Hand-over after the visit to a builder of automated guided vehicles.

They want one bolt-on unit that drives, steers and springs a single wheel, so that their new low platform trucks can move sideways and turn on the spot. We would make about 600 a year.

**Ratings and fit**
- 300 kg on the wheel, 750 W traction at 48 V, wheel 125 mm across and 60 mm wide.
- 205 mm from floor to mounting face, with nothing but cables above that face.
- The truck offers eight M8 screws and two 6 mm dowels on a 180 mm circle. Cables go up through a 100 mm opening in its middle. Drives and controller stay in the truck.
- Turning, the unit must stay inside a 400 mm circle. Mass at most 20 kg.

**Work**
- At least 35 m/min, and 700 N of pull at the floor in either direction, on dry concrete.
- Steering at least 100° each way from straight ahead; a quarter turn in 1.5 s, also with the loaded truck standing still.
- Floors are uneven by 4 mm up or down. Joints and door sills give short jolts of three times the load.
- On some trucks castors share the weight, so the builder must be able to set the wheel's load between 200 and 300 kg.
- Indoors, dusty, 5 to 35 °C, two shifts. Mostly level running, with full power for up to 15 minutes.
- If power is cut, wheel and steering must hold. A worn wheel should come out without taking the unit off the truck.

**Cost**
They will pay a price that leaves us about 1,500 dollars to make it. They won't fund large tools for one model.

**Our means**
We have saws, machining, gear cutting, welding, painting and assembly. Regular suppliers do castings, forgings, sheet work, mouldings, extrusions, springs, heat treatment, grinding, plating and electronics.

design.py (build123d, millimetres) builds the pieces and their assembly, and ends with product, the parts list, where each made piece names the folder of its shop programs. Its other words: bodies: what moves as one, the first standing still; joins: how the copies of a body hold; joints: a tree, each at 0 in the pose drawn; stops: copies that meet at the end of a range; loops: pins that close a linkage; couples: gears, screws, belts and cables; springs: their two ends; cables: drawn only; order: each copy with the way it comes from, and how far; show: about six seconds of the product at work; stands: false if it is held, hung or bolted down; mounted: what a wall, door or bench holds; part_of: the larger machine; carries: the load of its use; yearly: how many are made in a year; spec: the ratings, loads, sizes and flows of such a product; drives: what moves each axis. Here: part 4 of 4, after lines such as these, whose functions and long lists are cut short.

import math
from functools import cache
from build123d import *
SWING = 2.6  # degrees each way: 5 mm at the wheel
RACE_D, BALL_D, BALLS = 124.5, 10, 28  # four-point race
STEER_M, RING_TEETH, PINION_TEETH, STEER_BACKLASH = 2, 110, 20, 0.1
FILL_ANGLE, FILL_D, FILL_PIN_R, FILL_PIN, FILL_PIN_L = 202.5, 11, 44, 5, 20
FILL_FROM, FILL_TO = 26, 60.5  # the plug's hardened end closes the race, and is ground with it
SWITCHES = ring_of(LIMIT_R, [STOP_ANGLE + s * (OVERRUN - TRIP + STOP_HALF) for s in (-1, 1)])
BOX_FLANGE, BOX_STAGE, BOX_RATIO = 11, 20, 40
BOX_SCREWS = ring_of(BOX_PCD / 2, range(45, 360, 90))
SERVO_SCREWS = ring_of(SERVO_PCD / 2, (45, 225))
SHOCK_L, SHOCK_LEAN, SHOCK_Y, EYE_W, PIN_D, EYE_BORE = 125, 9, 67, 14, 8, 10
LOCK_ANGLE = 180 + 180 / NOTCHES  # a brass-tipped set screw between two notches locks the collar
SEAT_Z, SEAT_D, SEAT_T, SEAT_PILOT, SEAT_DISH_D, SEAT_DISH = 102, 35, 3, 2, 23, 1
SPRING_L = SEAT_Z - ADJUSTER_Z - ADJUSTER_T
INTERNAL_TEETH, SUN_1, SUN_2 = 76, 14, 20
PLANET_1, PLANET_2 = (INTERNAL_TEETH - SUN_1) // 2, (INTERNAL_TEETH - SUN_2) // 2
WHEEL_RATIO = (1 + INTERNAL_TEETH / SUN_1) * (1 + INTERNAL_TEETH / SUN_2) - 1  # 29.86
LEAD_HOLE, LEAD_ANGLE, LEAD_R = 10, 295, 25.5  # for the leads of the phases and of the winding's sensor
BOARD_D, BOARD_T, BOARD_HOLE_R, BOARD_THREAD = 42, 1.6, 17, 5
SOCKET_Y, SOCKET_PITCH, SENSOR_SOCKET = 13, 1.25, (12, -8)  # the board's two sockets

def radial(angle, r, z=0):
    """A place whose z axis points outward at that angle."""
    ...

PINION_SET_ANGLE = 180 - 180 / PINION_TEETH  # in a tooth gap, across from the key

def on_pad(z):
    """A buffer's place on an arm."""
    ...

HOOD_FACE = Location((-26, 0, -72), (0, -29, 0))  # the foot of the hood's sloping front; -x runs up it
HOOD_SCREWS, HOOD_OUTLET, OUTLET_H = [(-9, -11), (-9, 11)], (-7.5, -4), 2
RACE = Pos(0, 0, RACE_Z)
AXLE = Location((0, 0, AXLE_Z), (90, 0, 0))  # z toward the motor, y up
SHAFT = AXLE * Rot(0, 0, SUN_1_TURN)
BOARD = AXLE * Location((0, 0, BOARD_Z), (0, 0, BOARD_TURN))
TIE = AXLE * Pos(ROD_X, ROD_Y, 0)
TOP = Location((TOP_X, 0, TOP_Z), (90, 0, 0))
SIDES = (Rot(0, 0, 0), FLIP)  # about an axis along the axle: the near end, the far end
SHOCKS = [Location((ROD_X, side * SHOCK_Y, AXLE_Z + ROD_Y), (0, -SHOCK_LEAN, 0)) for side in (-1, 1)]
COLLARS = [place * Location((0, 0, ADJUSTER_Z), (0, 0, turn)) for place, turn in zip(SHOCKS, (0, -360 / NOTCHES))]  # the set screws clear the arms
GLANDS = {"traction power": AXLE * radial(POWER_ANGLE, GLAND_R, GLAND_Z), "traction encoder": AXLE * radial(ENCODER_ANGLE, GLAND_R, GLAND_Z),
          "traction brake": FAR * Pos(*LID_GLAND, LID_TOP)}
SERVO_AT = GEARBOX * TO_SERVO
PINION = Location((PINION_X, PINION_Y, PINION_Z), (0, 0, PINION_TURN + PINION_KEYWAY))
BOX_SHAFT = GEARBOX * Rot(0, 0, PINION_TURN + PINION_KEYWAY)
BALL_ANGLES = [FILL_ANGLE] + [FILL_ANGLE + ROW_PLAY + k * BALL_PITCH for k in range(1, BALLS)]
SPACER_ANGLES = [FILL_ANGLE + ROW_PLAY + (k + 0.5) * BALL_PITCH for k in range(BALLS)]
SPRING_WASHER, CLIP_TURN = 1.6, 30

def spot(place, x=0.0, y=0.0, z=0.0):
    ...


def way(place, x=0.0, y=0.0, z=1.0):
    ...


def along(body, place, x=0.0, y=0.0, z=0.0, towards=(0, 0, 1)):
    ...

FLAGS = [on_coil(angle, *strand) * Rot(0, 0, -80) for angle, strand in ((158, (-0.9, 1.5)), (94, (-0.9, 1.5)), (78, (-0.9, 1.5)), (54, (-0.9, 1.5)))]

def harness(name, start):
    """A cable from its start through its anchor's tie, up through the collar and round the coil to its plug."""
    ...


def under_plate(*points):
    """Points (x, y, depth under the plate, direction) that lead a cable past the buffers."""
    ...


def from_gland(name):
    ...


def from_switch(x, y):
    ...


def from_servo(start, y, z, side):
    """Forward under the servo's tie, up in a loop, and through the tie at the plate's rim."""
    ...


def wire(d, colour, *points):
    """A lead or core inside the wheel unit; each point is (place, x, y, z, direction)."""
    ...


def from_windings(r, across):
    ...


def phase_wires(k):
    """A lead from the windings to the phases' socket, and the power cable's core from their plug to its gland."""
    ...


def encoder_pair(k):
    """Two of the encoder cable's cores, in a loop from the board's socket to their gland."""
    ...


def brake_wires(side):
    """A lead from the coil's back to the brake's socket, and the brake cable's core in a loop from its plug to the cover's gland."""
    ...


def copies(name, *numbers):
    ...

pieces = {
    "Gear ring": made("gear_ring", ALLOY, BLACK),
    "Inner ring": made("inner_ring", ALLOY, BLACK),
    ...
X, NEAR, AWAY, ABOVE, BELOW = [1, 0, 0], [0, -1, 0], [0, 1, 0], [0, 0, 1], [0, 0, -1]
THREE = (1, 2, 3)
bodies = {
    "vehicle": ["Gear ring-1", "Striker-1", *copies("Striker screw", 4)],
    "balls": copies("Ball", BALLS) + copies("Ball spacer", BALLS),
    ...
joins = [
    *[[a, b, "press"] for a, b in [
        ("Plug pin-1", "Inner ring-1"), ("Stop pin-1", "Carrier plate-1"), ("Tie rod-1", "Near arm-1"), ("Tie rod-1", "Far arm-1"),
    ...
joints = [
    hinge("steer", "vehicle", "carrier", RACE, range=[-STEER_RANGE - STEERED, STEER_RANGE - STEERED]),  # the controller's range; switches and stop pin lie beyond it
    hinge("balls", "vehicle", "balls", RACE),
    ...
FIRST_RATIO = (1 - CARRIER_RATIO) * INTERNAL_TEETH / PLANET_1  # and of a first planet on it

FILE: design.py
couples = [
    {"follows": "pinion", "drive": "steer", "ratio": RING_TEETH / PINION_TEETH, "between": ["Pinion-1", "Gear ring-1"]},
    {"follows": "servo rotor", "drive": "pinion", "ratio": BOX_RATIO, "between": ["Gearbox input-1", "Gearbox output-1"], "unit": True},
    *[{"follows": f"second planet {k}", "drive": "wheel", "ratio": INTERNAL_TEETH / PLANET_2, "between": [f"Second planet-{k}", "Internal gear-1"]} for k in THREE],
    *[{"follows": "planet carrier", "drive": f"second planet {k}", "ratio": -PLANET_2 / SUN_2, "between": ["Second sun-1", f"Second planet-{k}"]} for k in THREE],
    *[{"follows": f"first planet {k}", "drive": "wheel", "ratio": FIRST_RATIO, "between": [f"First planet-{k}", "Internal gear-1"], "planet": True} for k in THREE],
    *[{"follows": "traction rotor", "drive": f"first planet {k}", "ratio": -WHEEL_RATIO / FIRST_RATIO, "between": ["Motor shaft-1", f"First planet-{k}"], "planet": True} for k in THREE],
]


def put(names, towards=None, travel=60, **more):
    return {"put": [names] if isinstance(names, str) else names, **({"from": towards, "travel": travel} if towards else {}), **more}


def group(name, *steps):
    return {"group": name, "steps": list(steps)}


def fed(name, angle):
    """A ball or spacer goes from the bore through the filling hole, and is pushed round the race to its place."""
    turn = FILL_ANGLE - angle + 360 * (angle == SPACER_ANGLES[-1])  # the last spacer goes the short way
    return put(name, path=[way(radial(FILL_ANGLE, 0), z=-RACE_D / 2), [0, 0, 40]], **({"turn": {"at": spot(RACE), "axis": ABOVE, "angle": turn}} if turn else {}))


ROW = [pair for k in range(BALLS) for pair in ((f"Ball-{k + 1}", BALL_ANGLES[k]), (f"Ball spacer-{k + 1}", SPACER_ANGLES[k]))]


def planet_steps(stage):
    """Each pin stands on its head and takes a washer, its planet and a washer; then it is pressed home, with all of them captive."""
    return [step for k in THREE for step in (
        group(f"{stage} planet {k}", put(f"{stage} planet-{k}"), put([f"{stage} needle cup-{k}", f"{stage} needles-{k}"], NEAR)),
        group(f"{stage} pin {k}", put(f"{stage} pin-{k}"), put(f"{stage} thrust washer-{k + 3}", AWAY), put(f"@{stage} planet {k}", AWAY), put(f"{stage} thrust washer-{k}", AWAY)),
        put(f"@{stage} pin {k}", NEAR))]


def shock_steps(k, outward):
    """A key in the piston holds the rod for its eye. The spring goes on slack, and screwing the body onto the cap loads it."""
    up = way(SHOCKS[0])
    down = [-v for v in up]
    return [group(f"eye {k}", put(f"Shock eye-{k}"), put(f"Eye bush-{k + 2}", outward)),
            group(f"guide {k}", put(f"Shock cap-{k}"), put(f"Guide bush-{k}", up), put(f"Rebound washer-{k}", down)),
            group(f"rod {k}", put(f"Shock rod-{k}"), put(f"Piston ring-{k}", down, 20), put(f"@guide {k}", up, 110), put(f"Spring seat-{k}", up), put(f"@eye {k}", up),
                  put(f"Eye screw-{k}", outward, 10), put(f"Spring-{k}", down, 110)),
            group(f"shock {k}", put(f"Shock body-{k}"), put(f"Eye bush-{k}", outward), put(f"Preload collar-{k}", up), put(f"@rod {k}", up),
                  put(f"Collar screw-{k}", way(COLLARS[k - 1] * radial(LOCK_ANGLE, 0)), 10)),
            put(f"Eye spacer-{k}", outward), put(f"@shock {k}", outward)]


def sleeve_steps(k, inward):
    return [put(f"Wheel shim-{k}", inward), put(f"Seal sleeve-{k}", inward)]


def both(name):
    return [f"{name} bearing inner-1", f"{name} bearing outer-1"]


# Each cable of the wheel unit is drawn through its gland before its contacts go into their plug; so are the motor's leads through the end bell.
# In service the wheel unit drops out of the arms once its twelve screws are out; the tail bearing's circlips hold it together. Its cables unplug under the terminal cover.
# The brake's cover comes off in place, as far as its loop of cable lets it, and is then unplugged.
# The shocks come off by their clips, the servo by two screws and its coupling, the switches from below.
order = [
    group("filling plug", put("Filling plug-1"), put("Plug seal-1", way(radial(FILL_ANGLE, 0), z=-1), 20)),
    group("slewing ring", put("Inner ring-1"), put("Race seal-1", BELOW, 20), put("Race seal-2", ABOVE, 20), put("Gear ring-1", ABOVE),
          *[fed(*pair) for pair in ROW[-2:0:-1] + ROW[-1:] + ROW[:1]],
          put("@filling plug", path=[way(radial(FILL_ANGLE, 0), z=-(FILL_FROM + FILL_TO) / 2), [0, 0, 40]]), put("Plug pin-1", ABOVE), put("Cable collar-1", ABOVE),
          put(["Grease nipple-1", "Grease outlet screw-1"], BELOW), put("Striker-1", BELOW), put(copies("Striker screw", 4), BELOW)),
    group("rotor", put("Motor shaft-1"), put("Rotor key-1", way(SHAFT, 1, 0, 0), 20), put("Rotor hub-1", NEAR), put("Magnet rotor-1", NEAR), put(both("Rear"), NEAR),
          put("Magnet holder-1", NEAR), put("Encoder magnet-1", NEAR)),
    group("gland ring", put("Gland ring-1"), put("Power gland-1", way(GLANDS["traction power"]), 20), put("Signal gland-1", way(GLANDS["traction encoder"]), 20)),
    group("motor", put("Motor housing-1"), *sleeve_steps(1, AWAY), put(both("Front"), NEAR), put(["Stator-1", "Windings-1"], NEAR), put("@rotor", NEAR, 150), put("Wave spring-1", NEAR),
          put("End bell-1", NEAR), put(copies("Bell screw", 4), NEAR), put("Encoder board-1", NEAR), put(copies("Board screw", 2), NEAR), put("@gland ring", NEAR),
          put(["Phase socket-1", "Phase plug-1"], NEAR), put("Terminal cover-1", NEAR), put(copies("Cover screw", 3), NEAR)),
    group("first stage", put("Second sun-1"), put("Sun bush-1", NEAR), put("Sun bush-2", AWAY), put("Planet carrier-1", NEAR), *planet_steps("First")),
    group("internal gear", put("Internal gear-1"), put("Hub key-1", X, 20), put("Hub key-2", [-1, 0, 0], 20)),
    group("wheel", put("Hub-1"), put("Tread-1", NEAR), put("@internal gear", NEAR),  # the hub comes with its tread moulded on
          *[step for k, side in ((1, NEAR), (2, AWAY)) for step in (put([f"Wheel bearing inner-{k}", f"Wheel bearing outer-{k}"], side), put(f"Hub seal-{k}", side))]),
    group("brake cover", put("Brake cover-1"), put("Signal gland-2", AWAY, 20)),
    group("wheel unit", put("Brake housing-1"), *sleeve_steps(2, NEAR), *planet_steps("Second"), put("@wheel", NEAR, 80), put("@first stage", NEAR), put("@motor", NEAR, 110),
          put("Tail seal-1", AWAY), put("Circlip-1", AWAY), put(both("Tail"), AWAY), put("Circlip-2", AWAY),  # the seal slides over a guard for the grooves; the bearing goes on warm
          put("Brake key-1", path=[way(SHAFT, 6, 0, 0), [0, 30, 0]]), put(["Brake body-1", "Brake armature-1", "Brake disc-1"], AWAY), put(copies("Brake screw", 3), AWAY),
          put(["Brake socket-1", "Brake plug-1"], AWAY), put("@brake cover", AWAY), put(copies("Brake cover screw", 4), AWAY)),
    group("beam", put("Shock beam-1"), put("Shock pin-1", NEAR), put("Shock pin-2", AWAY)),
    group("bracket", put("Pivot bracket-1"), put("Pivot bush-1", NEAR), put("Pivot bush-2", AWAY)),
    *[group(f"arm {k}", put(arm), put(f"Buffer-{k}", way(AXLE * on_pad(0)), 20)) for k, arm in enumerate(("Near arm-1", "Far arm-1"), 1)],
    group("steering drive", put(["Gearbox flange-1", "Gearbox stages-1", "Bevel housing-1", "Gearbox output-1", "Gearbox input-1"]),
          put(["Steering servo-1", "Servo rotor-1"], [-1, 0, 0]),
          *[put(f"Servo screw-{k}", path=[[-13, 0, 0], way(SERVO_AT, x, y, 0)]) for k, (x, y) in enumerate(SERVO_SCREWS, 1)],
          put("Coupling screw-1", NEAR, 40), put("Coupling plug-1", NEAR, 20), put("Pinion key-1", way(BOX_SHAFT, 1, 0, 0), 20)),
    put("Carrier plate-1"), put("Stop pin-1", ABOVE), put(copies("Dowel", 4), BELOW), put("@beam", BELOW), put("@bracket", BELOW), put(copies("Plate screw", 6), ABOVE),
    put(copies("Tie anchor", 2), BELOW), put(copies("Anchor screw", 2), BELOW),
    put("Pivot shaft-1", NEAR, 120), put("@arm 2", AWAY), put("Tie rod-1", NEAR), put("@arm 1", NEAR, 120), put(copies("Limit switch", 2), BELOW), put(copies("Switch nut", 2), BELOW),
    *[step for k, side in ((1, NEAR), (2, AWAY)) for step in (put(f"Pivot cap-{k}", side), put(f"Pivot screw-{k}", side))],
    put("@wheel unit", BELOW, 120),
    *[step for k, side in ((1, NEAR), (2, AWAY)) for step in (put(copies("Lock washer", *range(6 * k - 5, 6 * k + 1)), side), put(copies("Arm screw", *range(6 * k - 5, 6 * k + 1)), side),
                                                              *shock_steps(k, side))],
    *[put(f"Clip-{k}", way(axis * side * Rot(0, 0, CLIP_TURN), 1, 0, 0), 10) for k, (axis, side) in enumerate([(a, s) for a in (TIE, TOP) for s in SIDES], 1)],
    put("@steering drive", BELOW),
    *[put(f"Gearbox screw-{k}", path=[[0, 0, -22], [x / 2, y / 2, 0], [0, -90, 0]]) for k, (x, y) in enumerate(BOX_SCREWS, 1)],
    put("Pinion-1", ABOVE), put("Pinion set screw-1", way(PINION * radial(PINION_SET_ANGLE, 0)), 20),
    put("@slewing ring", ABOVE), put(copies("Ring screw", 8), ABOVE),
    put(["Traction plug-1", "Steering plug-1", *copies("Encoder plug", 2), *copies("Signal plug", 3)], ABOVE), put(copies("Cable flag", len(FLAGS)), in_place="wound"),
    put(["Servo tie-1", "Pair tie-1", "Rim tie-1", "Near cable tie-1", "Far cable tie-1", "Plug tie-1", "Strand tie-1", *copies("Coil tie", 2)], in_place="tied"),
]

# Rails, all from the vehicle, whose fuses, servo drives and stop circuit are not part of the module:
#   48 V, 22 A (66 A for 3 s), fuse 30 A: traction drive -> 75 A plug -> traction power cable, 3 x 2.5 mm2 -> phase plug and socket -> three leads of 2.5 mm2 -> windings
#     The drive's I2t limit guards all of these. The wheel unit loses about 165 W at 750 W, which it bears for 20 minutes from cold, and about 45 W in level running.
#     The winding's PT1000 -> J2 -> J1 -> traction encoder cable -> the drive, which folds its current back from 100 C; this keeps hub, tread and seals under 80 C
#   48 V, 3 A (9 A peak), fuse 6 A: steering drive -> steering power cable -> the servo's power plug, with the 24 V 0.25 A pair of its brake
#   24 V, 0.85 A, fuse 2 A: the traction drive's brake output, with its varistor -> traction brake cable -> brake plug and socket -> brake coil
#   5 V, 0.1 A each: the drives' encoder inputs -> traction encoder cable -> J1 of the encoder board; steering encoder cable -> the servo's hood
#   24 V, 10 mA each: the steering drive's limit inputs -> left and right limit cables -> the two PNP switches
#   The vehicle's stop button cuts the 48 V and the brake supply: both motors lose their torque and both brakes close.
#   All rails are extra-low voltage and need no protective earth; the cables' screens are bonded at the drives.
# The cables are torsion types. Fitted, their coil is undone and each lies free from the collar to its plug, where the vehicle clamps it: the whole length takes the steering's twist.
cables = [
    harness("traction power", from_gland("traction power") + under_plate((-37, -66, 17, (-0.2, 1, 0.4)))),
    harness("traction encoder", from_gland("traction encoder") + under_plate((5, -82, 18, (-1, 0.3, 0.3)), (-30, -62, 6, (-0.5, 1, 0.1)))),
    harness("traction brake", from_gland("traction brake") + under_plate((10, 126, 52, (0.4, 0, 1)), (42, 72, 10, (0.2, -1, 0.2)))),
    harness("steering power", from_servo(along("carrier", SERVO_AT, -25, -1, -45), -1, 24.5, -1)),
    harness("steering encoder", from_servo(along("carrier", SERVO_AT * HOOD_FACE, *HOOD_OUTLET, OUTLET_H), 3, 30, 1)),
    harness("left limit", from_switch(*SWITCHES[1]) + under_plate((32, 60, 8, (0.3, -1, 0.3)))),
    harness("right limit", from_switch(*SWITCHES[0])),
    *[lead for k in range(3) for lead in phase_wires(k)],
    wire(1.5, "white", *from_windings(LEAD_R - 2.5, 0), (BOARD, 22, -3, BOARD_T + 1.5, (-0.2, -1, 0.5)), (BOARD, SENSOR_SOCKET[0] + 3, SENSOR_SOCKET[1], BOARD_T + 2, (-1, 0, 0))),
    *[encoder_pair(k) for k in range(6)],
    *[lead for side in (-1, 1) for lead in brake_wires(side)],
]

product = {
    "name": "Sprung steer-and-drive wheel module, 300 kg, 750 W",
    "yearly": 600,
    "part_of": "automated guided vehicle",
    "stands": False,
    "mounted": ["Gear ring-1"],
    "pieces": pieces,
    "bodies": bodies,
    "joins": joins,
    "joints": joints,
    "couples": couples,
    "loops": [{"between": [f"shock rod {k}", "carrier"], "at": spot(place, z=SHOCK_L), "axis": AWAY} for k, place in enumerate(SHOCKS, 1)],
    "stops": [{"joint": "suspension", "at": at, "between": pair} for k in (1, 2)
              for at, pair in ((SWING, [f"Buffer-{k}", "Carrier plate-1"]), (-SWING, [f"Shock rod-{k}", f"Rebound washer-{k}"]))],
    "springs": [{"copy": f"Spring-{k}", "from": [f"shock body {k}", spot(place, z=SEAT_Z - SPRING_L)], "to": [f"shock rod {k}", spot(place, z=SEAT_Z)]} for k, place in enumerate(SHOCKS, 1)],
    "drives": [{"joint": "steer", "by": ["Steering servo-1", "Servo rotor-1"], "rated": 60, "peak": 170, "speed": 82, "brake": True},  # 70 and 211 N m less the gears' losses
               {"joint": "wheel", "by": ["Stator-1", "Magnet rotor-1"], "rated": 67, "peak": 200, "speed": 603, "brake": True}],  # 71 and 214 N m less the gears' losses
    "cables": cables,
    "order": order,
    "carries": [{"on": ["Tread-1"], "newtons": 2940, "way": ABOVE}],
    "show": [{"move": {"wheel": 360}, "seconds": 1.2, "steady": True}, {"move": {"steer": 90, "balls": 45, "wheel": 720}, "seconds": 1.3}, {"move": {"suspension": SWING, "wheel": 840}, "seconds": 0.5},
             {"move": {"suspension": 0, "wheel": 960}, "seconds": 0.5}, {"move": {"steer": -60, "balls": -30, "wheel": 1500}, "seconds": 2}, {"move": {"steer": 0, "balls": 0, "wheel": 1800}, "seconds": 1}],
    "spec": {"grams": 17500, "volts": 48, "watts": 850, "mates": [["Gear ring-1", "PCD 180"]],
             "loads": [{"joint": "wheel", "newton_metres": 214}]},
}
